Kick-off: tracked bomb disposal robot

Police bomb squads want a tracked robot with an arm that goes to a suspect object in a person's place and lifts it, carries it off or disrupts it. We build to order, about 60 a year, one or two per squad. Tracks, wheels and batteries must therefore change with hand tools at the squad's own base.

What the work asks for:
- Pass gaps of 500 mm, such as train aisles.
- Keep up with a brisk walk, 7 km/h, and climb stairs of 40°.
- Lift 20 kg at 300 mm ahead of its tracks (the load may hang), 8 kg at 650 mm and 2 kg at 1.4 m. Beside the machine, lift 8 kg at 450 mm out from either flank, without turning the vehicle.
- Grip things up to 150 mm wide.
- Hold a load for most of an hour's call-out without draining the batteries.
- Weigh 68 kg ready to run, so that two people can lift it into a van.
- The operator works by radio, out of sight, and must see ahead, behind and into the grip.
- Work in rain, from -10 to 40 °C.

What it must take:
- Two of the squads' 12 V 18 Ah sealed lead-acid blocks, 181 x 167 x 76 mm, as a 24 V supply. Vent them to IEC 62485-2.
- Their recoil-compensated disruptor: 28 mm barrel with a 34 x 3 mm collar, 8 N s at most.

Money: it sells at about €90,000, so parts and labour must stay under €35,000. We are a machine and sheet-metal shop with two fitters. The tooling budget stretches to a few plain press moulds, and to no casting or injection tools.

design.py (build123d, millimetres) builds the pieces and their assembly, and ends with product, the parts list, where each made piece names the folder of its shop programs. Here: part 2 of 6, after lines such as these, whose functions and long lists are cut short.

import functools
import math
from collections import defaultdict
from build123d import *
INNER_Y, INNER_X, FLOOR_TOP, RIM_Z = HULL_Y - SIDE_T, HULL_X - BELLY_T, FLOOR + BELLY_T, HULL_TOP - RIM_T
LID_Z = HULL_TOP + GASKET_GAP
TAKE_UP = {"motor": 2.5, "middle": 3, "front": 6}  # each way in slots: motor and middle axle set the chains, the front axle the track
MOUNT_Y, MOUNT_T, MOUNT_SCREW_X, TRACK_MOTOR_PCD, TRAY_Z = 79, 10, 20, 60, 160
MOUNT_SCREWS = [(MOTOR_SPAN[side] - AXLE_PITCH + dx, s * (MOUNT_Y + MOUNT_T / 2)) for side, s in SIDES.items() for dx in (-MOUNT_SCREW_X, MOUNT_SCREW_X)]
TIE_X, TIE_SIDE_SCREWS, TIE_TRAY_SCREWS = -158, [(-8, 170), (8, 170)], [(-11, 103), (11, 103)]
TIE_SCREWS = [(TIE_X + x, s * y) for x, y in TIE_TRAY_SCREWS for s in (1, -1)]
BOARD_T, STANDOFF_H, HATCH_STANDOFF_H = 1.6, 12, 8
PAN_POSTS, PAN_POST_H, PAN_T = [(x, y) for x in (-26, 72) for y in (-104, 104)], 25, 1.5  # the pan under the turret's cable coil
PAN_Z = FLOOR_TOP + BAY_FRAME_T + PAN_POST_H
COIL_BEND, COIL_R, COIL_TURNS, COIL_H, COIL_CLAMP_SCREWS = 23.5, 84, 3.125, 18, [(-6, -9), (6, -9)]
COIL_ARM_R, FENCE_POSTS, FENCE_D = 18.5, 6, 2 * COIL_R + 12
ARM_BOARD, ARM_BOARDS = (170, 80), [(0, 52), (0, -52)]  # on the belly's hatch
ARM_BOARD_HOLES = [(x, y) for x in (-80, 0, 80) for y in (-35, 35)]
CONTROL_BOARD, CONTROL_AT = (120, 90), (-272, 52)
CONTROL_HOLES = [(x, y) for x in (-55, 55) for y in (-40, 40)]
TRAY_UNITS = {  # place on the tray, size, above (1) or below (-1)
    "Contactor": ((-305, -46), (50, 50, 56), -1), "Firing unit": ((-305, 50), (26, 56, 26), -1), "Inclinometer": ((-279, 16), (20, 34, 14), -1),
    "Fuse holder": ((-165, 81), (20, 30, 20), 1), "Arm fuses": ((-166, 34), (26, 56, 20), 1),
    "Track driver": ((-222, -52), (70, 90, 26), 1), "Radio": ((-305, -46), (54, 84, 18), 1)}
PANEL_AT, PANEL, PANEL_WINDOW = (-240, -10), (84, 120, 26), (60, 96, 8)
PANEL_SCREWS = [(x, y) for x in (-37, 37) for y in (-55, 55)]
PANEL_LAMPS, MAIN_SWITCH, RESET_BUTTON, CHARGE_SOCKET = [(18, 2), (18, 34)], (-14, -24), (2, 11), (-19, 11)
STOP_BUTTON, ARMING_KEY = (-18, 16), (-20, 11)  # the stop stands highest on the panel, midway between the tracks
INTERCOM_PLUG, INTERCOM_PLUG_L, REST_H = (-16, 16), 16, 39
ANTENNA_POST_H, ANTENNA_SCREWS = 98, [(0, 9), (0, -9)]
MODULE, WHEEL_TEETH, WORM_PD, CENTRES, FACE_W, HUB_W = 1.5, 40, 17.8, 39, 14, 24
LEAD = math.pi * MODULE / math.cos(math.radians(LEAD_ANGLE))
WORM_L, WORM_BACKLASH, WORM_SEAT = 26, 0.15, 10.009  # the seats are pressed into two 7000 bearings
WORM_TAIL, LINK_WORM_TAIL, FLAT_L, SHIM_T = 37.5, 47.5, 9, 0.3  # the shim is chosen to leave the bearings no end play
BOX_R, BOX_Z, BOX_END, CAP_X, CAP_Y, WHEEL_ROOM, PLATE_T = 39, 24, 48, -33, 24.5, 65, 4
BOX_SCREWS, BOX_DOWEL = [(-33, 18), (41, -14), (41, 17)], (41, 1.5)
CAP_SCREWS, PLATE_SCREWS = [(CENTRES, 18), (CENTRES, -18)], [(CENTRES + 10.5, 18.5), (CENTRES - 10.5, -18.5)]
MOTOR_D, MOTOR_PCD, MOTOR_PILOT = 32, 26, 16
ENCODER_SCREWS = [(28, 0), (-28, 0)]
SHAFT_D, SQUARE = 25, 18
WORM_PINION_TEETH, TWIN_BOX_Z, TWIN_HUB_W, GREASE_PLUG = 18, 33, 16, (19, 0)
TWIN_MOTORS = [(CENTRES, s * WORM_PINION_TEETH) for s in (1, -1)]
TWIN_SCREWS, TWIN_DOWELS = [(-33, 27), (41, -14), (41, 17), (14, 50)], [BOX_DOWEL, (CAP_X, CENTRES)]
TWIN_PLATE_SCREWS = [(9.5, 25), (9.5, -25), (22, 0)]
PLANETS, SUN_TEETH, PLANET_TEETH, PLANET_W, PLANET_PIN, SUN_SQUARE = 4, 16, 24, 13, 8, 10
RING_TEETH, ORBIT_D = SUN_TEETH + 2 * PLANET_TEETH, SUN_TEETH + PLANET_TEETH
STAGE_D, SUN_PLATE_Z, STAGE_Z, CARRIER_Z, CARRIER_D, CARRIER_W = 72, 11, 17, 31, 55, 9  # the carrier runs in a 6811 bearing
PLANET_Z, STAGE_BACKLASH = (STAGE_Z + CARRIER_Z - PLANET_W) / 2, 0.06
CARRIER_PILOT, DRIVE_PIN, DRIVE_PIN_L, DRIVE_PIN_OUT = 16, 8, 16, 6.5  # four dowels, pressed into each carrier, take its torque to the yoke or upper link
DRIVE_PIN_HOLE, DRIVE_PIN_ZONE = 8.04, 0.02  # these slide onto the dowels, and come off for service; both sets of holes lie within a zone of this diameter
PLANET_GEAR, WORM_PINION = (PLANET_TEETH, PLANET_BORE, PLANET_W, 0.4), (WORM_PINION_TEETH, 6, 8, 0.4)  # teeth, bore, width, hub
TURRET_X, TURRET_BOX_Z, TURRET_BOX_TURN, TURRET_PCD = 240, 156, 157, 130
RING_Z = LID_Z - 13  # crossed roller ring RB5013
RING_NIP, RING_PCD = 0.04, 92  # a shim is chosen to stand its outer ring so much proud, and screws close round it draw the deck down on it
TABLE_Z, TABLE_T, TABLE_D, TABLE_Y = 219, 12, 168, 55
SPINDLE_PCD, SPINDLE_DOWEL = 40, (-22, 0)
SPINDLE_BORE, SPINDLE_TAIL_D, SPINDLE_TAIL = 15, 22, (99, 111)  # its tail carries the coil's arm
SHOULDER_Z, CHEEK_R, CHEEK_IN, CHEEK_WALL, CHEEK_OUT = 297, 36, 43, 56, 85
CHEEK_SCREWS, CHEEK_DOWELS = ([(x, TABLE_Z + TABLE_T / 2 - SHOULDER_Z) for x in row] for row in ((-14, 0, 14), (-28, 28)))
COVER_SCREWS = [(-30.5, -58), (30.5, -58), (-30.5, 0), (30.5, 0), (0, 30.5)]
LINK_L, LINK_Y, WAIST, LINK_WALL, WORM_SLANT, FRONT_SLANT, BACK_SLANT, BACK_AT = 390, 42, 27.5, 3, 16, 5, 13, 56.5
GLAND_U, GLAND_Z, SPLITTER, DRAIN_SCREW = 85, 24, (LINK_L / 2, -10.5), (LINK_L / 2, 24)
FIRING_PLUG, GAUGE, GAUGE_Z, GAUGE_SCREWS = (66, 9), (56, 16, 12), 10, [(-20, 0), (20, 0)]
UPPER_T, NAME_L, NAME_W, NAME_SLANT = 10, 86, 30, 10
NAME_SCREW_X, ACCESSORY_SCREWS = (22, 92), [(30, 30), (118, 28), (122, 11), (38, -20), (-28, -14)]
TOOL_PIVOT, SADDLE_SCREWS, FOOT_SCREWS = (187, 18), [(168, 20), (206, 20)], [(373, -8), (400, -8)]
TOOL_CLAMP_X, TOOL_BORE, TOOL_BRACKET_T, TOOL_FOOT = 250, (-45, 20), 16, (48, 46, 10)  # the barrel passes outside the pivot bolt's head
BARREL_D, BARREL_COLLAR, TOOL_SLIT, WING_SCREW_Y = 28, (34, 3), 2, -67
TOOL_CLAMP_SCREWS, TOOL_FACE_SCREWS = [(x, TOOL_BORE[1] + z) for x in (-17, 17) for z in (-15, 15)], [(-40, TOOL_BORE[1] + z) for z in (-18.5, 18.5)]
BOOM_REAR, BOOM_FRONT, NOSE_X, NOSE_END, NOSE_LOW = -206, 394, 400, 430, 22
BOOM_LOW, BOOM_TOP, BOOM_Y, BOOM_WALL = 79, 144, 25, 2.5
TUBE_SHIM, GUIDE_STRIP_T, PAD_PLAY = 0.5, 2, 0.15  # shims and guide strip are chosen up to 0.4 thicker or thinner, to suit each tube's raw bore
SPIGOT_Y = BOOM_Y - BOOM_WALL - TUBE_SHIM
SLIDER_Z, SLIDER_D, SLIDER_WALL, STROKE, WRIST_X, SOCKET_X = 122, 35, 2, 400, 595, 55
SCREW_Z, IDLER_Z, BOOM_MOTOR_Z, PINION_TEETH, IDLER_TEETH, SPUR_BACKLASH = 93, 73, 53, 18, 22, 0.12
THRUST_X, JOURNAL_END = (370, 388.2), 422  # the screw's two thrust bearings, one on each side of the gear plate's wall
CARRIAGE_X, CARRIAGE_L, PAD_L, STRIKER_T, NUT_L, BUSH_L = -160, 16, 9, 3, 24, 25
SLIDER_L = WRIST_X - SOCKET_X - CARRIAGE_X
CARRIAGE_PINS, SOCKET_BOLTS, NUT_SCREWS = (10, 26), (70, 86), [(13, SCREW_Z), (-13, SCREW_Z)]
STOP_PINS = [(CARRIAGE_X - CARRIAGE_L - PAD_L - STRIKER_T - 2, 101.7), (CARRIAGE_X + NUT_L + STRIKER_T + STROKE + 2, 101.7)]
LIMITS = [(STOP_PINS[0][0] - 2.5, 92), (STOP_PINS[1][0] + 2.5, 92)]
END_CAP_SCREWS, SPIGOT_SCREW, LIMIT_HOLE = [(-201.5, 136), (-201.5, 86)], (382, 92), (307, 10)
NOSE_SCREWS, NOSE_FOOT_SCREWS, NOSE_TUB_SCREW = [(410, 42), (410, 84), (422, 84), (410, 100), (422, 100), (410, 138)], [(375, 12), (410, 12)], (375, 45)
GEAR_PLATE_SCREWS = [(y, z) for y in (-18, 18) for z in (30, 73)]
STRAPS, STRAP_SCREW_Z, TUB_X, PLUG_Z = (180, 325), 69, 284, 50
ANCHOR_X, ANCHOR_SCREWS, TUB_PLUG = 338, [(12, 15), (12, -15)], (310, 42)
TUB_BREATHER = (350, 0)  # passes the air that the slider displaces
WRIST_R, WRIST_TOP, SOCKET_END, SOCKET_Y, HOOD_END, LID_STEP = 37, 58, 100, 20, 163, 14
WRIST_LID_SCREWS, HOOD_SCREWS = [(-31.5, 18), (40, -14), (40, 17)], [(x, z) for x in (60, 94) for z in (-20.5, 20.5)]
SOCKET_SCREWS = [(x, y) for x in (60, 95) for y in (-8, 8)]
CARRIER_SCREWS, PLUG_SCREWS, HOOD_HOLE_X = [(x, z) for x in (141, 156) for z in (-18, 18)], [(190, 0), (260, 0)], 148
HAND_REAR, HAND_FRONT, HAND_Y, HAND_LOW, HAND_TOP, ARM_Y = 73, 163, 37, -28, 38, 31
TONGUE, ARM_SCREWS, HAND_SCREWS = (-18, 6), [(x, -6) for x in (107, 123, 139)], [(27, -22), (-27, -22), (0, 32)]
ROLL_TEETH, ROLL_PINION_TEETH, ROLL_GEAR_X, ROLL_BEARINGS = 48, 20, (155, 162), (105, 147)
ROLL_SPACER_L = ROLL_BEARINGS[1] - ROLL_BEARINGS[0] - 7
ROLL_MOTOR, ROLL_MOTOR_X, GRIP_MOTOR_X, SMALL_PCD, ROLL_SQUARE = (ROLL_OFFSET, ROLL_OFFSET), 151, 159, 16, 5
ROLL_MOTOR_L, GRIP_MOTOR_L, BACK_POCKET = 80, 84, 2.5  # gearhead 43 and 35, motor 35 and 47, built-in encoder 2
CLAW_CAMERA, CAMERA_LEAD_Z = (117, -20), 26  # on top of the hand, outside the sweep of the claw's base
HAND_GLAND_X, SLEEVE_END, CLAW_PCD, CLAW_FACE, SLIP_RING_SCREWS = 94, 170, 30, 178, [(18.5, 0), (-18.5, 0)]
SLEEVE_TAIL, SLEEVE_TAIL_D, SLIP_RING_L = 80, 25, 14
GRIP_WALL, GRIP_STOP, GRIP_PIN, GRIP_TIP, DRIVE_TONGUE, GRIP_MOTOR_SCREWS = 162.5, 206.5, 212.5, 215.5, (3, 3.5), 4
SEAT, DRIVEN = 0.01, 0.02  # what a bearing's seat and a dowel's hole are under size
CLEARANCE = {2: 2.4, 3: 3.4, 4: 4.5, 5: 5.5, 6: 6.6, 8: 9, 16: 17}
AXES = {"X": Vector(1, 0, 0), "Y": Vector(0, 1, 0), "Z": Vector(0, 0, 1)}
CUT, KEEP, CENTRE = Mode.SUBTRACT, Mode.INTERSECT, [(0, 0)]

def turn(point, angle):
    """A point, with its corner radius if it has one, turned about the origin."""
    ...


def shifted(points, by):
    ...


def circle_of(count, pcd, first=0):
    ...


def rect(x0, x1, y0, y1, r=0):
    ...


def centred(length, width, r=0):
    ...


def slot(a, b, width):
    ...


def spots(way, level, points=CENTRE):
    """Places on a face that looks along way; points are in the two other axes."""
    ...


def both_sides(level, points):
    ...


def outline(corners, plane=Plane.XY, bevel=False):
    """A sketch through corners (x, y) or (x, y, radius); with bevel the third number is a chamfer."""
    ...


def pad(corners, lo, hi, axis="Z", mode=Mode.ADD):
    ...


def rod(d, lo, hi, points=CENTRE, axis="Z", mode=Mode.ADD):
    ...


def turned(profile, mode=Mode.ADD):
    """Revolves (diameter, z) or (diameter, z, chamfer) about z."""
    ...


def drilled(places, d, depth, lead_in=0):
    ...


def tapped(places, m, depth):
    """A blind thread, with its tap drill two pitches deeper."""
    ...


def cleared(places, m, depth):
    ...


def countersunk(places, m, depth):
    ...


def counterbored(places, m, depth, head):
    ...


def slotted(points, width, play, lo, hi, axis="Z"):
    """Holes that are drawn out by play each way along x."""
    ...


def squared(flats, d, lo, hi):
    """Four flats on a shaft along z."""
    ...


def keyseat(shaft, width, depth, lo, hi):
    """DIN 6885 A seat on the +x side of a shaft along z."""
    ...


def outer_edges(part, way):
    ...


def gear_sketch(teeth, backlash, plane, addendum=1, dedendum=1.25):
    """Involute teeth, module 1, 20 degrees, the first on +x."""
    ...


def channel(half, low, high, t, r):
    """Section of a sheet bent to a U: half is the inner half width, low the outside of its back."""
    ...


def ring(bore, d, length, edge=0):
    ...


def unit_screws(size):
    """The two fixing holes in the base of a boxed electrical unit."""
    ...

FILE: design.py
def make_electronics_tray():
    with BuildPart() as p:
        pad(rect(-335, -113.5, -110, 110, 6), 0, 3)
        cleared(spots("+Z", 3, TIE_SCREWS), 5, 3)
        slotted(MOUNT_SCREWS, CLEARANCE[5], TAKE_UP["motor"], 0, 3)
        drilled(spots("+Z", 3, shifted(CONTROL_HOLES, CONTROL_AT)), 4.2, 3)
        for at, size, side in TRAY_UNITS.values():
            countersunk(spots(*(("-Z", 0) if side > 0 else ("+Z", 3)), shifted(unit_screws(size), at)), 4, 3)
    return p.part


def make_tray_bracket():  # leads the chains' pull from the motor mounts into the hull's side
    with BuildPart() as p:
        pad([(94, TRAY_Z - 9), (INNER_Y, TRAY_Z - 9), (INNER_Y, 178), (INNER_Y - 10, 178), (INNER_Y - 10, TRAY_Z), (94, TRAY_Z)], -20, 20, "X")
        drilled(spots("+Y", INNER_Y, TIE_SIDE_SCREWS) + spots("+Z", TRAY_Z, TIE_TRAY_SCREWS), 5, 10)
    return p.part


def board(size, holes):
    with BuildPart() as p:
        pad(centred(*size), 0, BOARD_T)
        drilled(spots("+Z", BOARD_T, holes), 3.2, BOARD_T)
    return p.part


def make_arm_driver_board():  # five motor bridges
    return board(ARM_BOARD, ARM_BOARD_HOLES)


def make_control_board():  # converters, controller, stop circuit and camera head drivers
    return board(CONTROL_BOARD, CONTROL_HOLES)


def make_switch_panel():
    with BuildPart() as p:
        length, width, high = PANEL
        pad(centred(length, width, 4), 0, high)
        chamfer(outer_edges(p, "+Z"), 1)
        pad(centred(length - 12, width - 12, 9), 0, high - 4, mode=CUT)
        cleared(spots("+Z", high, PANEL_SCREWS), 4, high)
        drilled(spots("+Z", high, [MAIN_SWITCH, STOP_BUTTON, *PANEL_LAMPS]), 16, 4)  # M16 x 1
        drilled(spots("-Y", -width / 2, [RESET_BUTTON, CHARGE_SOCKET]) + spots("+Y", width / 2, [ARMING_KEY]), 12, 6)  # M12 x 1
    return p.part


def make_arm_rest():
    with BuildPart() as p:
        turned([(0, 0), (28, 0, 0.5), (28, REST_H, 1), (0, REST_H)])
        tapped(spots("-Z", 0), 4, 8.5)
    return p.part


def make_antenna_post():
    with BuildPart() as p:
        pad(centred(24, 30), 0, ANTENNA_POST_H)
        pad(rect(-7, 7, 44, ANTENNA_POST_H - 8, 5.5), -12, 12, "X", CUT)
        drilled(spots("+Z", ANTENNA_POST_H), 12, 10)  # M12 x 1 for the antenna's base
        tapped(spots("-Z", 0, ANTENNA_SCREWS), 4, 8.5)
    return p.part


# ---------------------------------------------------------------- worm drive
def box_front(x, r=BOX_R):
    slant = math.radians(WORM_SLANT + FRONT_SLANT)
    return (x, x * math.tan(slant) - r / math.cos(slant))


def box_back(x, inset=0):
    return (x, BACK_AT - inset + x * math.tan(math.radians(WORM_SLANT - BACK_SLANT)))


BOX_OUTLINE = [(*box_front(-BOX_R), BOX_R), box_front(BOX_END), box_back(BOX_END), (*box_back(-BOX_R), 8)]


def worm_bores():
    """Step for the cap, seat of the two 7000 bearings, and room for the coupling."""
    pad(rect(-BOX_R - 1, CAP_X, CAP_Y, 70), -BOX_Z, BOX_Z, mode=CUT)
    drilled(spots("-X", CAP_X, [(CENTRES, 0)]), 26 - SEAT, 28 - CAP_X, 0.3)
    drilled(spots("+X", BOX_END, [(CENTRES, 0)]), 22, BOX_END - 28)
    tapped(spots("-X", CAP_X, CAP_SCREWS), 4, 11.5)
    tapped(spots("+X", BOX_END, PLATE_SCREWS), 4, 9.5)


def make_worm_box():
    with BuildPart() as p:
        pad([*BOX_OUTLINE[:3], box_back(-BOX_R)], -BOX_Z, BOX_Z)
        drilled(spots("+Z", BOX_Z) + spots("-Z", -BOX_Z), WHEEL_ROOM, BOX_Z, 0.5)
        cleared(spots("+Z", BOX_Z, BOX_SCREWS), 4, 2 * BOX_Z)
        drilled(spots("+Z", BOX_Z, [BOX_DOWEL]), 5 - DRIVEN, 2 * BOX_Z)
        drilled(spots("+X", BOX_END, [(-6.5, -19)]), 4.5, 19)  # encoder lead
        worm_bores()
    return p.part


def ring_gear_outline(d):
    """Round, with one corner toward the worm that keys it in the box."""
    r = d / 2
    return [turn(c, 45) for c in ((r, r, 8.5), (-r, r, r), (-r, -r, r), (r, -r, r))]


def make_twin_worm_box():
    with BuildPart() as p:
        faces = spots("+Z", TWIN_BOX_Z, TWIN_SCREWS) + spots("-Z", -TWIN_BOX_Z, TWIN_SCREWS)
        pad(BOX_OUTLINE, -TWIN_BOX_Z, TWIN_BOX_Z)
        rod(WHEEL_ROOM, -SUN_PLATE_Z, SUN_PLATE_Z, mode=CUT)
        drilled(spots("+Z", TWIN_BOX_Z) + spots("-Z", -TWIN_BOX_Z), STAGE_D + SEAT, TWIN_BOX_Z - SUN_PLATE_Z, 0.3)
        for lo, hi in ((STAGE_Z, TWIN_BOX_Z), (-TWIN_BOX_Z, -STAGE_Z)):
            pad(ring_gear_outline(STAGE_D + SEAT), lo, hi, mode=CUT)
        drilled(spots("-X", -BOX_R, [(CENTRES, 0)]), 26 - SEAT, 28 + BOX_R, 0.3)
        drilled(spots("+X", BOX_END, [(CENTRES, 0)]), 20, BOX_END - 28)
        pad(slot(*TWIN_MOTORS, WORM_PINION_TEETH + 4), BOX_END - 10, BOX_END, "X", CUT)
        drilled(spots("-X", -BOX_R, [GREASE_PLUG]), 6, 18)
        drilled(spots("+Z", TWIN_BOX_Z, TWIN_DOWELS), 6 - DRIVEN, 2 * TWIN_BOX_Z)
        tapped(faces + spots("+X", BOX_END, TWIN_PLATE_SCREWS), 4, 9.5)
    return p.part


def worm_blank(tail, seat=WORM_SEAT):
    with BuildPart() as p:
        d, end = WORM_PD + 2 * MODULE, WORM_L / 2
        turned([(0, -27.5), (seat, -27.5, 0.5), (seat, -20), (13.5, -20), (13.5, -end), (d, -end, 1), (d, end, 1), (13.5, end),
                (13.5, 20), (seat, 20), (seat, 29, 0.4), (8, 29), (8, tail, 0.5), (0, tail)])
    return p.part


WORM_ROOT = WORM_PD - 2.5 * MODULE
WORM_GAP = LEAD / 2 - 2.5 * MODULE * math.tan(math.radians(20))


def worm(tail, flat):
    root, flare = WORM_ROOT / 2, 3.6 * math.tan(math.radians(20))
    gap = outline([(root, -WORM_GAP / 2), (root + 3.6, -WORM_GAP / 2 - flare), (root + 3.6, WORM_GAP / 2 + flare), (root, WORM_GAP / 2)], Plane.XZ)
    with BuildPart() as groove:
        sweep(gap, Edge.make_helix(LEAD, LEAD, root), is_frenet=True)
    with BuildPart() as p:
        add(worm_blank(tail), rotation=(0, 0, 90))
        for k in range(-4, 4):
            add(groove.part.moved(Pos(0, 0, k * LEAD)), mode=CUT)
        pad(rect(3, 5, -4, 4), tail - flat, tail, mode=CUT)  # flat for the coupling or pinion
    return p.part


def make_worm():
    return worm(WORM_TAIL, FLAT_L - 1)


def make_link_worm():
    return worm(LINK_WORM_TAIL, FLAT_L)


def make_worm_plug():  # takes the worm's thrust to a dowel through box and link
    with BuildPart() as p:
        turned([(0, -38.5), (25.95, -38.5, 1), (25.95, -28 - SHIM_T, 0.3), (0, -28 - SHIM_T)])
        drilled(spots("+Z", -28), 20, 0.8)
        rod(6.05, -13, 13, [(0, CAP_X)], "Y", CUT)
    return p.part


def make_worm_cap():
    with BuildPart() as p:
        pad(rect(CAP_Y + 0.5, CENTRES + 13, -BOX_Z, BOX_Z, 2), -BOX_R, CAP_X, "X")
        rod(25.9, CAP_X, -28 - SHIM_T, [(CENTRES, 0)], "X")
        drilled(spots("+X", -28, [(CENTRES, 0)]), 20, 2)
        countersunk(spots("-X", -BOX_R, CAP_SCREWS), 4, 6)
    return p.part


def motor_screws(motors):
    return [hole for at in motors for hole in shifted(circle_of(4, MOTOR_PCD, 45), at)]


def motor_plate(low, half, motors, screws):
    with BuildPart() as p:
        pad(rect(low, CENTRES + MOTOR_D / 2, 0.2 - half, half - 0.2, 1), 0, PLATE_T, "X")
        drilled(spots("+X", PLATE_T, motors), MOTOR_PILOT + 0.1, PLATE_T)
        countersunk(spots("-X", 0, motor_screws(motors)), 3, PLATE_T)
        countersunk(spots("+X", PLATE_T, screws), 4, PLATE_T)
    return p.part


def make_motor_plate():
    return motor_plate(CENTRES - MOTOR_D / 2, BOX_Z, [(CENTRES, 0)], PLATE_SCREWS)


def make_twin_motor_plate():
    return motor_plate(2, TWIN_BOX_Z, TWIN_MOTORS, TWIN_PLATE_SCREWS)


def end_thread(places):
    tapped(places, 5, 12)
    drilled(places, 5, 2, 1.3)


def make_wrist_shaft():  # keyed to its worm wheel, with a square at each end
    with BuildPart() as p:
        end = HAND_Y - 0.2
        turned([(0, -end), (SHAFT_D, -end, 0.8), (SHAFT_D, end, 0.8), (0, end)])
        squared(SQUARE, SHAFT_D, ARM_Y, end)
        squared(SQUARE, SHAFT_D, -end, -ARM_Y)
        keyseat(SHAFT_D, 8, 4, -11, 11)
        end_thread(spots("+Z", end) + spots("-Z", -end))
    return p.part


DRIVE_PINS = circle_of(PLANETS, ORBIT_D, 180 / PLANETS)


def planet_carrier(end):
    """A stub shaft that holds the planets' pins, with a pilot and dowels for the yoke or the upper link."""
    with BuildPart() as p:
        collar = CARRIER_Z + CARRIER_W
        turned([(0, CARRIER_Z), (CARRIER_D + SEAT, CARRIER_Z, 0.5), (CARRIER_D + SEAT, collar), (CARRIER_D + 4, collar), (CARRIER_D + 4, CHEEK_IN, 0.5),
                (CARRIER_PILOT - 0.03, CHEEK_IN), (CARRIER_PILOT - 0.03, end, 0.8), (0, end)])
        rod(PLANET_PIN - DRIVEN, CARRIER_Z, CHEEK_IN, circle_of(PLANETS, ORBIT_D), mode=CUT)
        drilled(spots("+Z", CHEEK_IN, DRIVE_PINS), DRIVE_PIN - DRIVEN, DRIVE_PIN_L - DRIVE_PIN_OUT + 0.7)
        end_thread(spots("+Z", end))
    return p.part


def carrier_seat(face, wall):
    """The holes for a carrier's pilot and dowels, in a face that looks along -y."""
    drilled(spots("-Y", face), CARRIER_PILOT, wall, 0.5)
    drilled(spots("-Y", face, DRIVE_PINS), DRIVE_PIN_HOLE, DRIVE_PIN_OUT + 0.8, 0.3)


def make_shoulder_shaft():
    return planet_carrier(CHEEK_WALL - 0.2)


def make_elbow_shaft():
    return planet_carrier(CHEEK_IN + UPPER_T - 3.2)


def sleeve_bar():
    with BuildPart() as p:
        end = STAGE_Z - 0.5
        turned([(SUN_SQUARE, -end, 1), (SHAFT_D + SEAT, -end, 0.8), (SHAFT_D + SEAT, end, 0.8), (SUN_SQUARE, end, 1)])
    return p.part


def make_wheel_sleeve():  # keyed to the worm wheel; a sun gear floats in each end of its square bore
    with BuildPart() as p:
        add(sleeve_bar())
        pad(centred(SUN_SQUARE + 0.08, SUN_SQUARE + 0.08), -STAGE_Z, STAGE_Z, mode=CUT)
        keyseat(SHAFT_D + SEAT, 8, 4 + SEAT / 2, -TWIN_HUB_W / 2 - 4, TWIN_HUB_W / 2 + 4)
    return p.part


def make_sun_plate():  # seat of a 6805 bearing
    with BuildPart() as p:
        hub, d = TWIN_HUB_W / 2, STAGE_D - 0.03
        turned([(37 - SEAT, hub, 0.3), (46, hub, 0.5), (46, SUN_PLATE_Z), (d, SUN_PLATE_Z, 0.5), (d, STAGE_Z, 0.3), (33, STAGE_Z, 0.3), (33, hub + 7), (37 - SEAT, hub + 7)])
    return p.part


def sun_blank(d=SUN_TEETH + 2):
    with BuildPart() as p:
        top = PLANET_Z + PLANET_W
        turned([(0, 2), (13, 2, 1), (13, PLANET_Z), (d, PLANET_Z), (d, top), (10, top), (10, CARRIER_Z - 0.1), (0, CARRIER_Z - 0.1)])
        squared(SUN_SQUARE, 13, 2, STAGE_Z - 0.4)
    return p.part


def make_sun_gear():
    with BuildPart() as p:
        extrude(gear_sketch(SUN_TEETH, STAGE_BACKLASH, Plane.XY.offset(PLANET_Z)), amount=PLANET_W, dir=AXES["Z"])
        add(sun_blank(12))
    return p.part


def make_planet_gear():  # its ground bore runs on a needle cage
    return spur_gear(*PLANET_GEAR, keyed=False)


def ring_teeth():
    return gear_sketch(RING_TEETH, -STAGE_BACKLASH, Plane.XY.rotated((0, 0, 180 / RING_TEETH)), 1.25, 0.9)


def ring_gear_blank():
    with BuildPart() as p:
        pad(ring_gear_outline(STAGE_D - 0.03), STAGE_Z, CARRIER_Z)
        rod(RING_TEETH - 2.5, STAGE_Z, CARRIER_Z, mode=CUT)
    return p.part


def make_ring_gear():
    with BuildPart() as p:
        add(ring_gear_blank())
        extrude(ring_teeth(), amount=CARRIER_Z, dir=AXES["Z"], mode=CUT)
    return p.part


def flatted_bore():
    with BuildSketch() as sketch:
        Circle(8.03 / 2)
        with Locations((3.02, 0)):
            Rectangle(2, 8, align=(Align.MIN, Align.CENTER), mode=CUT)
    return sketch.sketch


def make_worm_pinion():
    with BuildPart() as p:
        add(spur_gear(*WORM_PINION, keyed=False))
        extrude(flatted_bore(), amount=FLAT_L, both=True, mode=CUT)
    return p.part


def square_hole(lo, hi):
    pad(centred(SQUARE + 0.05, SQUARE + 0.05), lo, hi, "Y", CUT)


def make_wheel_spacer():
    return ring(SHAFT_D + 0.1, 31, BOX_Z - HUB_W / 2, 0.3)


def make_wrist_spacer():
    return ring(SHAFT_D + 0.1, 28.6, 4, 0.3)


# ---------------------------------------------------------------- turret
def make_turret_housing():  # z runs down from the worm box's middle
    with BuildPart() as p:
        top, seat, bore = TURRET_BOX_Z - LID_Z, TURRET_BOX_Z - RING_Z + SHIM_T - RING_NIP, 80 - SEAT
        turned([(bore, top, 0.5), (146, top, 0.5), (146, top + 10, 0.5), (104, top + 10), (104, -BOX_Z, 0.5), (WHEEL_ROOM - 0.06, -BOX_Z),
                (WHEEL_ROOM - 0.06, 2 - BOX_Z, 0.5), (40, 2 - BOX_Z), (40, seat + 6), (62, seat + 6), (62, seat + 2), (72, seat + 2), (72, seat), (bore, seat)])
        drilled(spots("-Z", top, circle_of(8, TURRET_PCD)), 6, 10)
        tapped(spots("-Z", top, circle_of(8, RING_PCD)), 5, 11.5)
        tapped(spots("+Z", -BOX_Z, BOX_SCREWS), 4, 10)
        drilled(spots("+Z", -BOX_Z, [BOX_DOWEL]), 5.05, 7)
        tapped(spots("+Z", 2 - BOX_Z, ENCODER_SCREWS), 3, 7)
    return p.part


def make_turret_base():
    with BuildPart() as p:
        pad(BOX_OUTLINE, BOX_Z, LINK_Y)
        rod(WHEEL_ROOM - 0.06, BOX_Z - 2, BOX_Z)
        drilled(spots("-Z", BOX_Z - 2), 47 - SEAT, 14, 0.5)  # 6005 bearing
        rod(41, BOX_Z, LINK_Y, mode=CUT)
        counterbored(spots("+Z", LINK_Y, BOX_SCREWS), 4, LINK_Y - BOX_Z, 4.5)
        drilled(spots("-Z", BOX_Z, [BOX_DOWEL]), 5.05, 7)
    return p.part


COIL_ARM_SCREW = [(0, sum(SPINDLE_TAIL) / 2)]


def cable_mouth(lo, hi):
    """Opens the spindle's bore toward +x, where the cables bend out of it."""
    pad(slot((0, 0), (3 * COIL_BEND, 0), SPINDLE_BORE + 0.6), lo, hi, mode=CUT)


def spindle_blank():
    with BuildPart() as p:
        top, nut, (end, tail) = TABLE_Z + 1.5, TURRET_BOX_Z - BOX_Z - 12, SPINDLE_TAIL
        turned([(SPINDLE_BORE, end), (SPINDLE_TAIL_D - 0.05, end, 0.5), (SPINDLE_TAIL_D - 0.05, tail), (SHAFT_D, tail, 1), (SHAFT_D, nut - 0.5), (22.6, nut - 0.5),
                (22.6, nut + 2.5), (SHAFT_D, nut + 2.5), (SHAFT_D, RING_Z + 0.5), (50, RING_Z + 0.5, 0.8), (50, LID_Z), (62, LID_Z), (62, top, 0.5),
                (SPINDLE_BORE, top, 7)])  # M25 x 1.5 for a KM5 nut
    return p.part


def make_turret_spindle():
    with BuildPart() as p:
        top = TABLE_Z + 1.5
        add(spindle_blank())
        cable_mouth(*SPINDLE_TAIL)
        drilled(spots("-X", -SPINDLE_TAIL_D / 2, COIL_ARM_SCREW), 4, 5)
        keyseat(SHAFT_D, 8, 4, TURRET_BOX_Z - 11, TURRET_BOX_Z + 11)
        tapped(spots("+Z", top, circle_of(4, SPINDLE_PCD, 45)), 6, 14)
        drilled(spots("+Z", top, [SPINDLE_DOWEL]), 5 - DRIVEN, 10)
    return p.part


def make_coil_arm():  # the cables are tied round its horn, which carries the coil's inner end round the axis
    with BuildPart() as p:
        low, top, horn, r = PAN_Z + PAN_T + 1.5, SPINDLE_TAIL[1], (COIL_BEND, -COIL_BEND), COIL_ARM_R
        pad(slot((0, 0), horn, 2 * r), low, top)
        rod(2 * r - 12, low, top, [(horn[0], horn[1] - 2)], mode=CUT)  # for the ties
        cable_mouth(low, top)
        drilled(spots("+Z", top), SPINDLE_TAIL_D, top - SPINDLE_TAIL[0] + 0.5)
        counterbored(spots("-X", -r, COIL_ARM_SCREW), 4, r, 4)
    return p.part


def make_ring_clamp():
    with BuildPart() as p:
        high = RING_Z - TURRET_BOX_Z - BOX_Z
        turned([(SHAFT_D + 0.1, 0, 0.5), (33, 0, 0.5), (33, high - 4), (58, high - 4, 0.5), (58, high, 0.5), (SHAFT_D + 0.1, high, 0.5)])
    return p.part


def make_turntable():
    with BuildPart() as p:
        rod(TABLE_D, 0, TABLE_T)
        pad(centred(TABLE_D, 2 * TABLE_Y), 0, TABLE_T, mode=KEEP)
        drilled(spots("-Z", 0), 62.06, 1.5)
        rod(27, 0, TABLE_T, mode=CUT)
        pad(slot((0, 0), (56, 0), 16), 3, TABLE_T, mode=CUT)  # harness groove
        pad(slot((0, 0), (10, 0), 16), 0, TABLE_T, mode=CUT)
        counterbored(spots("+Z", TABLE_T, circle_of(4, SPINDLE_PCD, 45)), 6, TABLE_T, 6.5)
        drilled(spots("+Z", TABLE_T, [SPINDLE_DOWEL]), 5.05, TABLE_T)
        tapped(both_sides(TABLE_Y, shifted(CHEEK_SCREWS, (0, SHOULDER_Z - TABLE_Z))), 5, 14)
        drilled(both_sides(TABLE_Y, shifted(CHEEK_DOWELS, (0, SHOULDER_Z - TABLE_Z))), 6 - DRIVEN, 13)
    return p.part


def cheek_outline(inset=0, low=TABLE_Z - 1 - SHOULDER_Z, corner=2):
    r = CHEEK_R - inset
    return [(-r, low, corner), (r, low, corner), (r, r, r), (-r, r, r)]


def make_yoke_cheek():
    with BuildPart() as p:
        pad(cheek_outline(), CHEEK_IN, CHEEK_OUT, "Y")
        pad(rect(-40, 40, -90, TABLE_Z + TABLE_T - SHOULDER_Z), CHEEK_IN, TABLE_Y, "Y", CUT)
        pad(cheek_outline(9, -62, 9), CHEEK_WALL, CHEEK_OUT, "Y", CUT)
        carrier_seat(CHEEK_IN, CHEEK_WALL - CHEEK_IN)
        counterbored(spots("+Y", CHEEK_OUT, CHEEK_SCREWS), 5, CHEEK_OUT - TABLE_Y, 17)
        drilled(spots("-Y", TABLE_Y, CHEEK_DOWELS), 6.05, 10, 0.5)
        tapped(spots("+Y", CHEEK_OUT, COVER_SCREWS), 3, 8)
    return p.part


def make_yoke_cover():
    with BuildPart() as p:
        pad(cheek_outline(0.5), 0, 3, "Y")
        countersunk(spots("+Y", 3, COVER_SCREWS), 3, 3)
    return p.part


# ---------------------------------------------------------------- lower link: x from pivot to pivot, +y toward the worms
def near(points):
    return [turn(p, -WORM_SLANT) for p in points]


def far(points):
    return [(LINK_L - p[0], *p[1:]) for p in near(points)]


def waist_corner(point, slope, y):
    x0, y0 = near([point])[0]
    return (x0 + (y - y0) / math.tan(math.radians(slope)), y, 80)


def link_outline(front, back, inset=0):
    """The dog-bone between an end's front and back corners and their mirror images."""
    half = [waist_corner(box_back(0, inset), -BACK_SLANT, WAIST - inset), *near([back, front]), waist_corner(box_front(0, BOX_R - inset), FRONT_SLANT, inset - WAIST)]
    return half + [(LINK_L - c[0], *c[1:]) for c in half[::-1]]


LINK_PLUGS = [Rot(0, 0, FRONT_SLANT) * spots("-Y", -BOX_R, [(GLAND_U, GLAND_Z)])[0] * Rot(0, 0, 180),  # x points to the nearer pivot
              Pos(LINK_L, 0, 0) * Rot(0, 0, -FRONT_SLANT) * spots("-Y", -BOX_R, [(-GLAND_U, GLAND_Z)])[0]]
SMALL_LINK_PLUG = Rot(0, 0, FRONT_SLANT) * spots("-Y", -BOX_R, [FIRING_PLUG])[0] * Rot(0, 0, 180)
GAUGE_AT = spots("-Y", WAIST - LINK_WALL, [(LINK_L / 2, GAUGE_Z)])[0]
GAUGE_HOLES = [GAUGE_AT * at for at in spots("-Z", -LINK_WALL, GAUGE_SCREWS)]


def make_link_half():
    with BuildPart() as p:
        shell, room, inner = BOX_END + 0.2, BOX_END + 3, BOX_R - LINK_WALL
        pad(link_outline(BOX_OUTLINE[0], BOX_OUTLINE[3]), TWIN_BOX_Z, LINK_Y)
        chamfer(outer_edges(p, "+Z"), 1)
        pad(link_outline(box_front(shell), box_back(shell)), 0, TWIN_BOX_Z)
        pad(link_outline(box_front(40, inner), box_back(40, LINK_WALL), LINK_WALL), 0, TWIN_BOX_Z, mode=CUT)
        pad(link_outline((*box_front(room, inner), 9), (*box_back(room, LINK_WALL), 9), LINK_WALL), TWIN_BOX_Z, LINK_Y - 4, mode=CUT)
        pivots = [(0, 0), (LINK_L, 0)]
        drilled(spots("-Z", TWIN_BOX_Z, pivots), STAGE_D + SEAT, CARRIER_Z + CARRIER_W - TWIN_BOX_Z, 0.5)  # slides over the 6811 bearings by hand
        rod(STAGE_D - 4, TWIN_BOX_Z, LINK_Y, pivots, mode=CUT)
        counterbored(spots("+Z", LINK_Y, near(TWIN_SCREWS) + far(TWIN_SCREWS)), 4, LINK_Y - TWIN_BOX_Z, 4.5)
        drilled(spots("-Z", TWIN_BOX_Z, near(TWIN_DOWELS) + far(TWIN_DOWELS)), 6.05, 6, 0.5)
        countersunk(spots("+Z", LINK_Y, [SPLITTER]), 4, 4)
        drilled(LINK_PLUGS, 16.2, LINK_WALL + 1)  # M16 panel connectors
        drilled([SMALL_LINK_PLUG], 12.2, LINK_WALL + 1)  # M12: the firing line's plug on the right, a breather on the left
        countersunk(GAUGE_HOLES, 4, LINK_WALL)
        drilled(spots("+Y", WAIST, [DRAIN_SCREW]), 4, LINK_WALL)
    return p.part


# ---------------------------------------------------------------- upper link
NAME_PLATE, NAME_SCREWS = ((0, 0), turn((NAME_L, 0), NAME_SLANT)), [turn((x, 0), NAME_SLANT) for x in NAME_SCREW_X]


@functools.cache
def make_left_upper_plate():
    with BuildPart() as p:
        pad([(-BOX_R, BOX_R, BOX_R), BOX_OUTLINE[0], (131, 8.5, 110), (251, -10, 200), (345, -22, 100), (419, -22, 8), (429, 2, 3),
             (345, 2, 100), (265, 11, 40), (230, 36, 15), (132, 35, 200), (20, BOX_R, 200)], 0, UPPER_T, "Y")
        chamfer(outer_edges(p, "+Y"), 1)
        pad(slot(*NAME_PLATE, NAME_W), UPPER_T - 1, UPPER_T, "Y", CUT)
        drilled(spots("+Y", UPPER_T), 28, 3)
        carrier_seat(0, UPPER_T)
        countersunk(spots("+Y", UPPER_T, SADDLE_SCREWS), 5, UPPER_T)
        cleared(spots("+Y", UPPER_T, FOOT_SCREWS), 6, UPPER_T)
        drilled(spots("+Y", UPPER_T, NAME_SCREWS + ACCESSORY_SCREWS), 3, UPPER_T)
    return p.part


def make_right_upper_plate():
    with BuildPart() as p:
        mirror(make_left_upper_plate(), Plane.XZ)
        cleared(spots("-Y", -UPPER_T, [TOOL_PIVOT]), 16, UPPER_T)
    return p.part


def make_name_plate():
    with BuildPart() as p:
        pad(slot(*NAME_PLATE, NAME_W - 0.6), -0.5, 0.5, "Y")
        cleared(spots("+Y", 0.5, NAME_SCREWS), 3, 1)
    return p.part


def make_saddle():
    with BuildPart() as p:
        pad(rect(162, 212, -CHEEK_IN, CHEEK_IN), 6, 30)
        pad(rect(STRAPS[0] - 8, STRAPS[0] + 8, -BOOM_Y, BOOM_Y), 30, BOOM_LOW)
        pad(rect(175, 199, -12, 37, 6.5), 6, 25, mode=CUT)
        tapped(both_sides(CHEEK_IN, SADDLE_SCREWS), 5, 12)
        tapped(spots("-Y", -CHEEK_IN, [TOOL_PIVOT]), 16, 20)
        tapped(both_sides(BOOM_Y, [(STRAPS[0], STRAP_SCREW_Z)]), 4, 8)
        drilled(spots("-X", STRAPS[0] - 8, [(0, PLUG_Z)]), 20, 16)  # M20 x 1.5 for the boom's connector
    return p.part

# Recoil goes from the barrel's collar into its seat in the clamp, and from the clamp's foot into the bracket's lug: the mount bears 10 kN.
# The arm's gearing is meant for recoil-compensated disruptors, of 8 N s at most
def make_tool_bracket():
    with BuildPart() as p:
        (x, z), heel, toe = TOOL_PIVOT, TOOL_CLAMP_X - TOOL_FOOT[0] / 2, TOOL_CLAMP_X + TOOL_FOOT[0] / 2 + 2
        pad([(x - 26, z - 26, 26), (toe, z - 26, 6), (toe, z + 26, 6), (x - 26, z + 26, 26)], -TOOL_BRACKET_T, 0, "Y")
        rod(42, -19, -TOOL_BRACKET_T, [TOOL_PIVOT], "Y")
        pad(rect(heel - 8, heel, z - 26, z + 26), -TOOL_BRACKET_T - 8, -TOOL_BRACKET_T, "Y")  # recoil lug
        cleared(spots("+Y", 0, [TOOL_PIVOT]), 16, 19)
        countersunk(spots("+Y", 0, shifted(TOOL_CLAMP_SCREWS, (TOOL_CLAMP_X, 0))), 6, TOOL_BRACKET_T)
    return p.part


def tool_clamp_blank():
    with BuildPart() as p:
        (y, z), (length, high, foot), face, lug = TOOL_BORE, TOOL_FOOT, -TOOL_BRACKET_T, WING_SCREW_Y - 7
        low, top = z - high / 2, z + high / 2
        pad([(face, low), (face, top), (y - 10, top, 18), (y - 17, z + 13, 3), (lug, z + 13, 1), (lug, low, 1)], -11, 11, "X")
        pad(rect(face - foot, face, low, top), -length / 2, length / 2, "X")
        drilled(spots("-X", -11, [TOOL_BORE]), BARREL_D, 22, 0.5)  # takes a disruptor's barrel
        drilled(spots("+X", 11, [TOOL_BORE]), *BARREL_COLLAR)
        cleared(spots("-Z", low, [(0, WING_SCREW_Y)]), 6, high / 2)
        drilled(spots("+Z", top, [(0, WING_SCREW_Y)]), 6, high / 2)
        drilled(spots("+Y", face, TOOL_CLAMP_SCREWS), 6, foot)
        tapped(spots("-X", -11, TOOL_FACE_SCREWS), 3, 7)
    return p.part


def make_tool_clamp():  # the wing screw draws its slit shut
    with BuildPart() as p:
        y, z = TOOL_BORE
        add(tool_clamp_blank())
        pad(rect(2 * y, y, z - TOOL_SLIT / 2, z + TOOL_SLIT / 2), -11, 11, "X", CUT)
    return p.part


def make_nose_foot():
    with BuildPart() as p:
        pad(rect(365, 418, -CHEEK_IN, CHEEK_IN), -15, 0)
        pad(rect(365, NOSE_END, -BOOM_Y, BOOM_Y), 0, NOSE_LOW)
        pad(rect(371, 412, -12, 12, 6.5), -2, NOSE_LOW, mode=CUT)
        tapped(both_sides(CHEEK_IN, FOOT_SCREWS), 6, 12)
        tapped(both_sides(BOOM_Y, NOSE_FOOT_SCREWS), 4, 8.5)
    return p.part


# ---------------------------------------------------------------- boom
def boom_section(inset=0, r=2):
    return rect(inset - BOOM_Y, BOOM_Y - inset, BOOM_LOW + inset, BOOM_TOP - inset, r)


def make_boom_housing():
    with BuildPart() as p:
        pad(boom_section(), BOOM_REAR, BOOM_FRONT, "X")
        pad(boom_section(BOOM_WALL, 0), BOOM_REAR, BOOM_FRONT, "X", CUT)
        cleared(both_sides(BOOM_Y, END_CAP_SCREWS) + spots("+Y", BOOM_Y, LIMITS), 3, BOOM_WALL)
        cleared(both_sides(BOOM_Y, [SPIGOT_SCREW]), 5, BOOM_WALL)
        drilled(both_sides(BOOM_Y, STOP_PINS), 4 - DRIVEN, BOOM_WALL)
        drilled(spots("+Z", BOOM_TOP, shifted(ANCHOR_SCREWS, (ANCHOR_X, 0))), 4.2, BOOM_WALL)  # for M3 clinch nuts
        drilled(spots("-Z", BOOM_LOW, [LIMIT_HOLE]), 12, BOOM_WALL)  # leads of the limit switches
    return p.part


def make_boom_cap():
    with BuildPart() as p:
        pad(boom_section(), -4, 0, "X")
        pad(boom_section(BOOM_WALL + TUBE_SHIM), 0, 9, "X")
        drilled(spots("+X", 9, [(0, SCREW_Z)]), 16 + SEAT, 6.5, 0.3)  # a 688 bearing floats in it
        tapped(both_sides(SPIGOT_Y, shifted(END_CAP_SCREWS, (-BOOM_REAR, 0))), 3, 6.5)
    return p.part


def make_gear_plate():
    with BuildPart() as p:
        pad(rect(-BOOM_Y, BOOM_Y, NOSE_LOW, BOOM_TOP), BOOM_FRONT, NOSE_X, "X")
        pad(rect(-SPIGOT_Y, SPIGOT_Y, BOOM_LOW + BOOM_WALL + TUBE_SHIM, 103, 2), 372, BOOM_FRONT, "X")
        face = functools.partial(spots, "+X", NOSE_X)
        drilled(face([(0, SLIDER_Z)]), SLIDER_D + 1, 6)
        drilled(face([(0, SCREW_Z)]), 16 + SEAT, NOSE_X - THRUST_X[1], 0.3)  # F8-16M thrust bearing, and a floating 688
        drilled(spots("-X", THRUST_X[0], [(0, SCREW_Z)]), 16 + SEAT, 5)  # F8-16M
        drilled(face([(0, SCREW_Z)]), CLEARANCE[8], 28)
        drilled(face([(0, IDLER_Z)]), 6.05, 6)
        drilled(face([(0, BOOM_MOTOR_Z)]), MOTOR_PILOT + 0.1, 6)
        countersunk(face(shifted(circle_of(4, MOTOR_PCD, 45), (0, BOOM_MOTOR_Z))), 3, 6)
        countersunk(spots("-X", BOOM_FRONT, GEAR_PLATE_SCREWS), 4, 6)
        tapped(both_sides(SPIGOT_Y, [SPIGOT_SCREW]), 5, 12)
    return p.part


def make_nose_block():
    with BuildPart() as p:
        pad(rect(-BOOM_Y, BOOM_Y, NOSE_LOW, BOOM_TOP), NOSE_X, NOSE_END, "X")
        face = functools.partial(spots, "-X", NOSE_X)
        pad(slot((0, BOOM_MOTOR_Z), (0, SLIDER_Z), 26), NOSE_X, NOSE_X + 11, "X", CUT)  # gear train
        drilled(face([(0, SLIDER_Z)]), SLIDER_D + 1, NOSE_END - NOSE_X)
        drilled(face([(0, SLIDER_Z)]), 38.5, BUSH_L)
        drilled(spots("+X", NOSE_END, [(0, SLIDER_Z)]), 39, 3, 0.5)  # wiper
        drilled(face([(0, SCREW_Z)]), 17, JOURNAL_END + 1 - NOSE_X)  # for the screw's nut
        drilled(face([(0, BOOM_MOTOR_Z)]), 13, 17.5)
        drilled(face([(0, IDLER_Z)]), 6 - DRIVEN, 19)
        tapped(face(GEAR_PLATE_SCREWS), 4, 11.5)
        tapped(both_sides(BOOM_Y, NOSE_SCREWS), 4, 8.2)
    return p.part


def make_slider_bush():  # shut in between the gear plate and a lip of the nose block
    with BuildPart() as p:
        bore = SLIDER_D + 0.2
        turned([(bore, 0.1), (37.6, 0.1), (37.6, 11), (38.44, 11), (38.44, BUSH_L, 0.3), (bore, BUSH_L, 0.3)])
    return p.part


def make_nose_plate():
    with BuildPart() as p:
        pad(rect(363, NOSE_END, 2, BOOM_TOP, 3), -1.5, 1.5, "Y")
        cleared(spots("+Y", 1.5, [*NOSE_SCREWS, *NOSE_FOOT_SCREWS, NOSE_TUB_SCREW]), 4, 3)
        cleared(spots("+Y", 1.5, [SPIGOT_SCREW]), 5, 3)
    return p.part


def make_motor_tub():
    with BuildPart() as p:
        pad([(TUB_X, -BOOM_Y, 4), (BOOM_FRONT, -BOOM_Y), (BOOM_FRONT, BOOM_Y), (TUB_X, BOOM_Y, 4)], NOSE_LOW, BOOM_LOW)
        pad(rect(TUB_X + 5, BOOM_FRONT + 20, -19, 19, 8.5), NOSE_LOW + 4, BOOM_LOW, mode=CUT)
        drilled(both_sides(BOOM_Y, [NOSE_TUB_SCREW, (STRAPS[1], STRAP_SCREW_Z)]), 4, 6)
        drilled(spots("-X", TUB_X, [(0, PLUG_Z)]), 20, 5)  # M20 x 1.5 for a connector
        drilled(spots("+Y", BOOM_Y, [TUB_PLUG]) + spots("-Z", NOSE_LOW, [TUB_BREATHER]), 12, 6)  # M12 x 1.5
    return p.part


def make_boom_strap():
    with BuildPart() as p:
        pad(channel(BOOM_Y, BOOM_TOP + 2, STRAP_SCREW_Z - 7, 2, 2), -7, 7, "X")
        cleared(both_sides(BOOM_Y + 2, [(0, STRAP_SCREW_Z)]), 4, 2)
    return p.part


def spur_blank(teeth, bore, width, hub):
    with BuildPart() as p:
        boss = 11.4 if bore < 10 else 14
        ends = [[(bore, z + s * hub, 0.3), (boss, z + s * hub), (boss, z)] if hub else [(bore, z, 0.3)] for z, s in ((0, -1), (width, 1))]
        turned([*ends[0], (teeth + 2, 0), (teeth + 2, width), *ends[1][::-1]])
    return p.part


def spur_gear(teeth, bore, width, hub, keyed=True):
    """Module 1."""
    with BuildPart() as p:
        extrude(gear_sketch(teeth, SPUR_BACKLASH, Plane.XY), amount=width, dir=AXES["Z"])
        rod(teeth - 6, 0, width, mode=CUT)
        add(spur_blank(teeth - 6, bore, width, hub))
        if keyed:
            pad(rect(0, bore / 2 + 1, -1, 1), -hub, width + hub, mode=CUT)  # DIN 6885 keyway
    return p.part


BOOM_PINION, BOOM_IDLER, ROLL_PINION = (PINION_TEETH, 8.03, 9, 0.8), (IDLER_TEETH, 6.05, 9, 0.8), (ROLL_PINION_TEETH, ROLL_SQUARE, 7, 0)


def make_boom_pinion():
    return spur_gear(*BOOM_PINION)


def make_boom_idler():
    return spur_gear(*BOOM_IDLER, keyed=False)


def make_roll_pinion():
    with BuildPart() as p:
        add(spur_gear(*ROLL_PINION, keyed=False))
        pad(centred(ROLL_SQUARE + 0.06, ROLL_SQUARE + 0.06), 0, ROLL_PINION[2], mode=CUT)
    return p.part


def carriage_block(inset, lo, hi, mode=Mode.ADD):
    extrude(outline(boom_section(BOOM_WALL + inset, 5), Plane.YZ.offset(lo), bevel=True), amount=hi - lo, dir=AXES["X"], mode=mode)


def carriage_plate(inset, lo, hi):
    carriage_block(inset, lo, hi)
    drilled(spots("-X", lo, [(0, SCREW_Z)]), 13, hi - lo)
    cleared(spots("-X", lo, NUT_SCREWS), 4, hi - lo)


def make_carriage():
    with BuildPart() as p:
        spigot = SLIDER_D - 2 * SLIDER_WALL - 0.3
        carriage_plate(1, -CARRIAGE_L, 0)
        rod(spigot, 0, 34, [(0, SLIDER_Z)], "X")
        chamfer(outer_edges(p, "+X"), 1)
        rod(18, -CARRIAGE_L, 34, [(0, SLIDER_Z)], "X", CUT)
        rod(5 - DRIVEN, -20, 20, [(x, SLIDER_Z) for x in CARRIAGE_PINS], "Y", CUT)
    return p.part


def make_carriage_pad():  # floor of the guide strip's groove, between carriage and striker plate
    with BuildPart() as p:
        carriage_plate(PAD_PLAY + GUIDE_STRIP_T, -PAD_L, 0)
    return p.part


def make_striker_plate():  # meets the rear stop pin, and trips the sensor 2 before it
    with BuildPart() as p:
        carriage_plate(1, -STRIKER_T, 0)
        countersunk(spots("-X", -STRIKER_T, NUT_SCREWS), 4, STRIKER_T)
    return p.part


def make_nut_striker():  # steel face of the bronze nut: meets the front stop pin, and trips the sensor 2 before it
    with BuildPart() as p:
        carriage_plate(1, 0, STRIKER_T)
        pad(rect(-BOOM_Y, BOOM_Y, SLIDER_Z - SLIDER_D / 2 - 1, BOOM_TOP), 0, STRIKER_T, "X", CUT)
        countersunk(spots("+X", STRIKER_T, NUT_SCREWS), 4, STRIKER_T)
    return p.part


def make_slider():
    with BuildPart() as p:
        rod(SLIDER_D, 0, SLIDER_L, axis="X")
        rod(SLIDER_D - 2 * SLIDER_WALL, 0, SLIDER_L, axis="X", mode=CUT)
        rod(5 - DRIVEN, -20, 20, [(x, 0) for x in CARRIAGE_PINS], "Y", CUT)
        rod(5.2, -20, 20, [(SLIDER_L + SOCKET_X - x, 0) for x in SOCKET_BOLTS], "Y", CUT)
    return p.part


# ---------------------------------------------------------------- wrist
WRIST_CHIN = [(*box_front(-WRIST_R, WRIST_R), WRIST_R), box_front(BOX_END, WRIST_R)]
WRIST_LID_Y = 34.5


def wrist_seat(way, level):
    """Seat of a 6805 bearing, which ends 1 under the outside."""
    drilled(spots(way, level), 37 - SEAT, BOX_Z - 1 - abs(level), 0.5)
    drilled(spots(way, level), 33, BOX_Z - abs(level))


def make_wrist_box():
    with BuildPart() as p:
        pad([*WRIST_CHIN, (SOCKET_END, WRIST_CHIN[1][1]), (SOCKET_END, SOCKET_Y), (BOX_END, SOCKET_Y), (BOX_END, WRIST_TOP), (-WRIST_R, WRIST_TOP)], -BOX_Z, BOX_Z)
        fillet(p.edges().filter_by(Axis.Z).sort_by_distance((*WRIST_CHIN[1], 0))[0], 12)
        pad(rect(-50, BOX_END - 2, -50, WRIST_LID_Y, 6.5), LID_STEP, BOX_Z, mode=CUT)
        drilled(spots("+Z", LID_STEP), WHEEL_ROOM, 2 * LID_STEP, 0.5)
        wrist_seat("+Z", -LID_STEP)
        worm_bores()
        tapped(spots("+Z", LID_STEP, WRIST_LID_SCREWS), 3, 7.5)
        drilled(spots("+X", SOCKET_END), SLIDER_D + 0.3, SOCKET_END - SOCKET_X, 0.5)  # the drawn tube is bedded in retaining compound
        rod(5.2, -BOX_Z, BOX_Z, [(x, 0) for x in SOCKET_BOLTS], mode=CUT)
        tapped(spots("+Y", SOCKET_Y, HOOD_SCREWS), 3, 8)
        tapped(spots("+Z", BOX_Z, SOCKET_SCREWS) + spots("-Z", -BOX_Z, SOCKET_SCREWS), 3, 5)
    return p.part


def make_wrist_lid():
    with BuildPart() as p:
        pad([*WRIST_CHIN, (BOX_END, 40), (CAP_X, 40), (CAP_X, CAP_Y - 1, 6), (-WRIST_R, CAP_Y - 6)], LID_STEP, BOX_Z)
        pad(rect(-50, BOX_END - 2.2, -50, WRIST_LID_Y - 0.2, 6.5), LID_STEP, BOX_Z, mode=KEEP)
        rod(WHEEL_ROOM - 0.06, LID_STEP - 1.5, LID_STEP)
        wrist_seat("-Z", LID_STEP - 1.5)
        countersunk(spots("+Z", BOX_Z, WRIST_LID_SCREWS), 3, 10)
        tapped(spots("+Z", BOX_Z, ENCODER_SCREWS), 3, 7)
    return p.part


def make_wrist_hood():
    with BuildPart() as p:
        front = BOX_END + PLATE_T
        pad(rect(SOCKET_Y, WRIST_TOP, -BOX_Z, BOX_Z), BOX_END + 0.2, HOOD_END, "X")
        pad(shifted(centred(MOTOR_D + 1, 60), (CENTRES, 0)), BOX_END, front + 0.2, "X", CUT)
        drilled(spots("-X", front, [(CENTRES, 0)]), MOTOR_D + 0.6, HOOD_END - front - 4)
        cleared(spots("+Y", WRIST_TOP, HOOD_SCREWS), 3, WRIST_TOP - SOCKET_Y)
        tapped(spots("+Y", WRIST_TOP, CARRIER_SCREWS), 3, 8)
        drilled(spots("+Y", WRIST_TOP, [(HOOD_HOLE_X, 0)]), 10, 6)
    return p.part


def make_carrier_bracket():
    with BuildPart() as p:
        pad([(135, -22, 3), (165, -22, 6), (180, -12, 6), (282, -12, 3), (282, 12, 3), (180, 12, 6), (165, 22, 6), (135, 22, 3)], 0, 3, "Y")
        cleared(spots("+Y", 3, CARRIER_SCREWS + PLUG_SCREWS), 3, 3)
        drilled(spots("+Y", 3, [(HOOD_HOLE_X, 0)]), 8, 3)  # grommet of the motor's lead
    return p.part


# ---------------------------------------------------------------- hand
HAND_SECTION = [(-HAND_Y, HAND_LOW, 8), (HAND_Y, HAND_LOW, 8), (HAND_Y, HAND_TOP, 8), (-HAND_Y, HAND_TOP, 8)]


def make_hand_arm():
    with BuildPart() as p:
        step, end = HAND_REAR - 4.5, ARM_SCREWS[-1][0] + 9
        pad([(-28, -28, 28), (step, HAND_LOW, 2), (step, TONGUE[0]), (end, TONGUE[0], 7), (end, TONGUE[1], 7), (step, TONGUE[1]),
             (step, HAND_TOP - 3, 3), (-28, 26, 26)], -3, 3, "Y")
        square_hole(-3, 3)
        cleared(spots("+Y", 3, ARM_SCREWS), 4, 6)
    return p.part


def make_hand_body():
    with BuildPart() as p:
        gears, wiring = ROLL_GEAR_X[0] - 1, ROLL_BEARINGS[0] - 3
        pad(HAND_SECTION, HAND_REAR, HAND_FRONT, "X")
        for lo in (ARM_Y, -HAND_Y):
            pad(rect(50, ARM_SCREWS[-1][0] + 9.5, TONGUE[0] - 0.15, TONGUE[1] + 0.15, 6.5), lo, lo + HAND_Y - ARM_Y, "Y", CUT)
        pad([(-24, -23, 14), (24, -23, 14), (24, 9.5), (34, 9.5, 5.5), (34, 35, 8), (6, 35, 5.5), (6, 26, 3), (-6, 26, 3), (-6, 35, 5.5), (-34, 35, 8),
             (-34, 9.5, 5.5), (-24, 9.5)], HAND_REAR, wiring, "X", CUT)  # wiring room
        drilled(spots("+X", gears), 42 - SEAT, gears - wiring, 0.5)  # two 6806 bearings
        countersunk(spots("-Z", HAND_LOW, [(ROLL_BEARINGS[0] + 7 + ROLL_SPACER_L / 2, 0)]), 4, 8)
        rod(52, gears, HAND_FRONT, axis="X", mode=CUT)
        rod(24.4, gears, HAND_FRONT, [ROLL_MOTOR], "X", CUT)
        rod(22.4, HAND_REAR, ROLL_MOTOR_X, [ROLL_MOTOR], "X", CUT)
        rod(8.1, ROLL_MOTOR_X, gears, [ROLL_MOTOR], "X", CUT)
        countersunk(spots("+X", gears, shifted(circle_of(2, SMALL_PCD, 135), ROLL_MOTOR)), 3, 3)
        tapped(spots("+Z", HAND_TOP, [CLAW_CAMERA]), 12, 7.5)
        rod(8, wiring, CLAW_CAMERA[0] + 8, [(CLAW_CAMERA[1], CAMERA_LEAD_Z)], "X", CUT)
        tapped(spots("+X", HAND_FRONT, HAND_SCREWS) + spots("-X", HAND_REAR, HAND_SCREWS), 3, 8)
        tapped(both_sides(ARM_Y, ARM_SCREWS), 4, 7.1)
        drilled(spots("-Z", HAND_LOW, [(HAND_GLAND_X, 0)]), 12, 5)  # M12 x 1.5 for the hand's connector
    return p.part


def make_roll_spacer():
    with BuildPart() as p:
        turned([(32, 0, 1.5), (41.9, 0, 0.5), (41.9, ROLL_SPACER_L, 0.5), (32, ROLL_SPACER_L, 1.5)])
        drilled(spots("+X", 21, [(0, ROLL_SPACER_L / 2)]), 4, 6)
    return p.part


def make_hand_front():
    with BuildPart() as p:
        pad(HAND_SECTION, 0, 5, "X")
        drilled(spots("+X", 5), 44, 5, 0.5)  # shaft seal
        countersunk(spots("+X", 5, HAND_SCREWS), 3, 5)
    return p.part


def make_hand_back():
    with BuildPart() as p:
        pad(HAND_SECTION, -4, 0, "X")
        for s in (1, -1):
            pad(rect(s * (ARM_Y - 0.5), s * 50, TONGUE[0] - 0.5, TONGUE[1] + 0.5, 1.6), -4, 0, "X", CUT)
        drilled(spots("+X", 0, [ROLL_MOTOR]), 21, BACK_POCKET)  # for the roll motor's tail
        countersunk(spots("-X", -4, HAND_SCREWS + SLIP_RING_SCREWS), 3, 4)
    return p.part


def sleeve_blank(d=ROLL_TEETH + 2, seat=30):
    with BuildPart() as p:
        (g0, g1), clip = ROLL_GEAR_X, ROLL_BEARINGS[0]
        turned([(22.4, SLEEVE_TAIL, 0.3), (SLEEVE_TAIL_D, SLEEVE_TAIL, 0.3), (SLEEVE_TAIL_D, clip - 4), (seat, clip - 4, (seat - 29) / 2), (seat, clip - 1.6),
                (28.6, clip - 1.6), (28.6, clip), (seat, clip), (seat, g0 - 1), (33, g0 - 1), (33, g0), (d, g0), (d, g1), (38, g1), (38, SLEEVE_END, 0.5),
                (23, SLEEVE_END), (23, GRIP_WALL), (8.1, GRIP_WALL), (8.1, GRIP_MOTOR_X), (22.4, GRIP_MOTOR_X)])  # DIN 471 groove
    return p.part
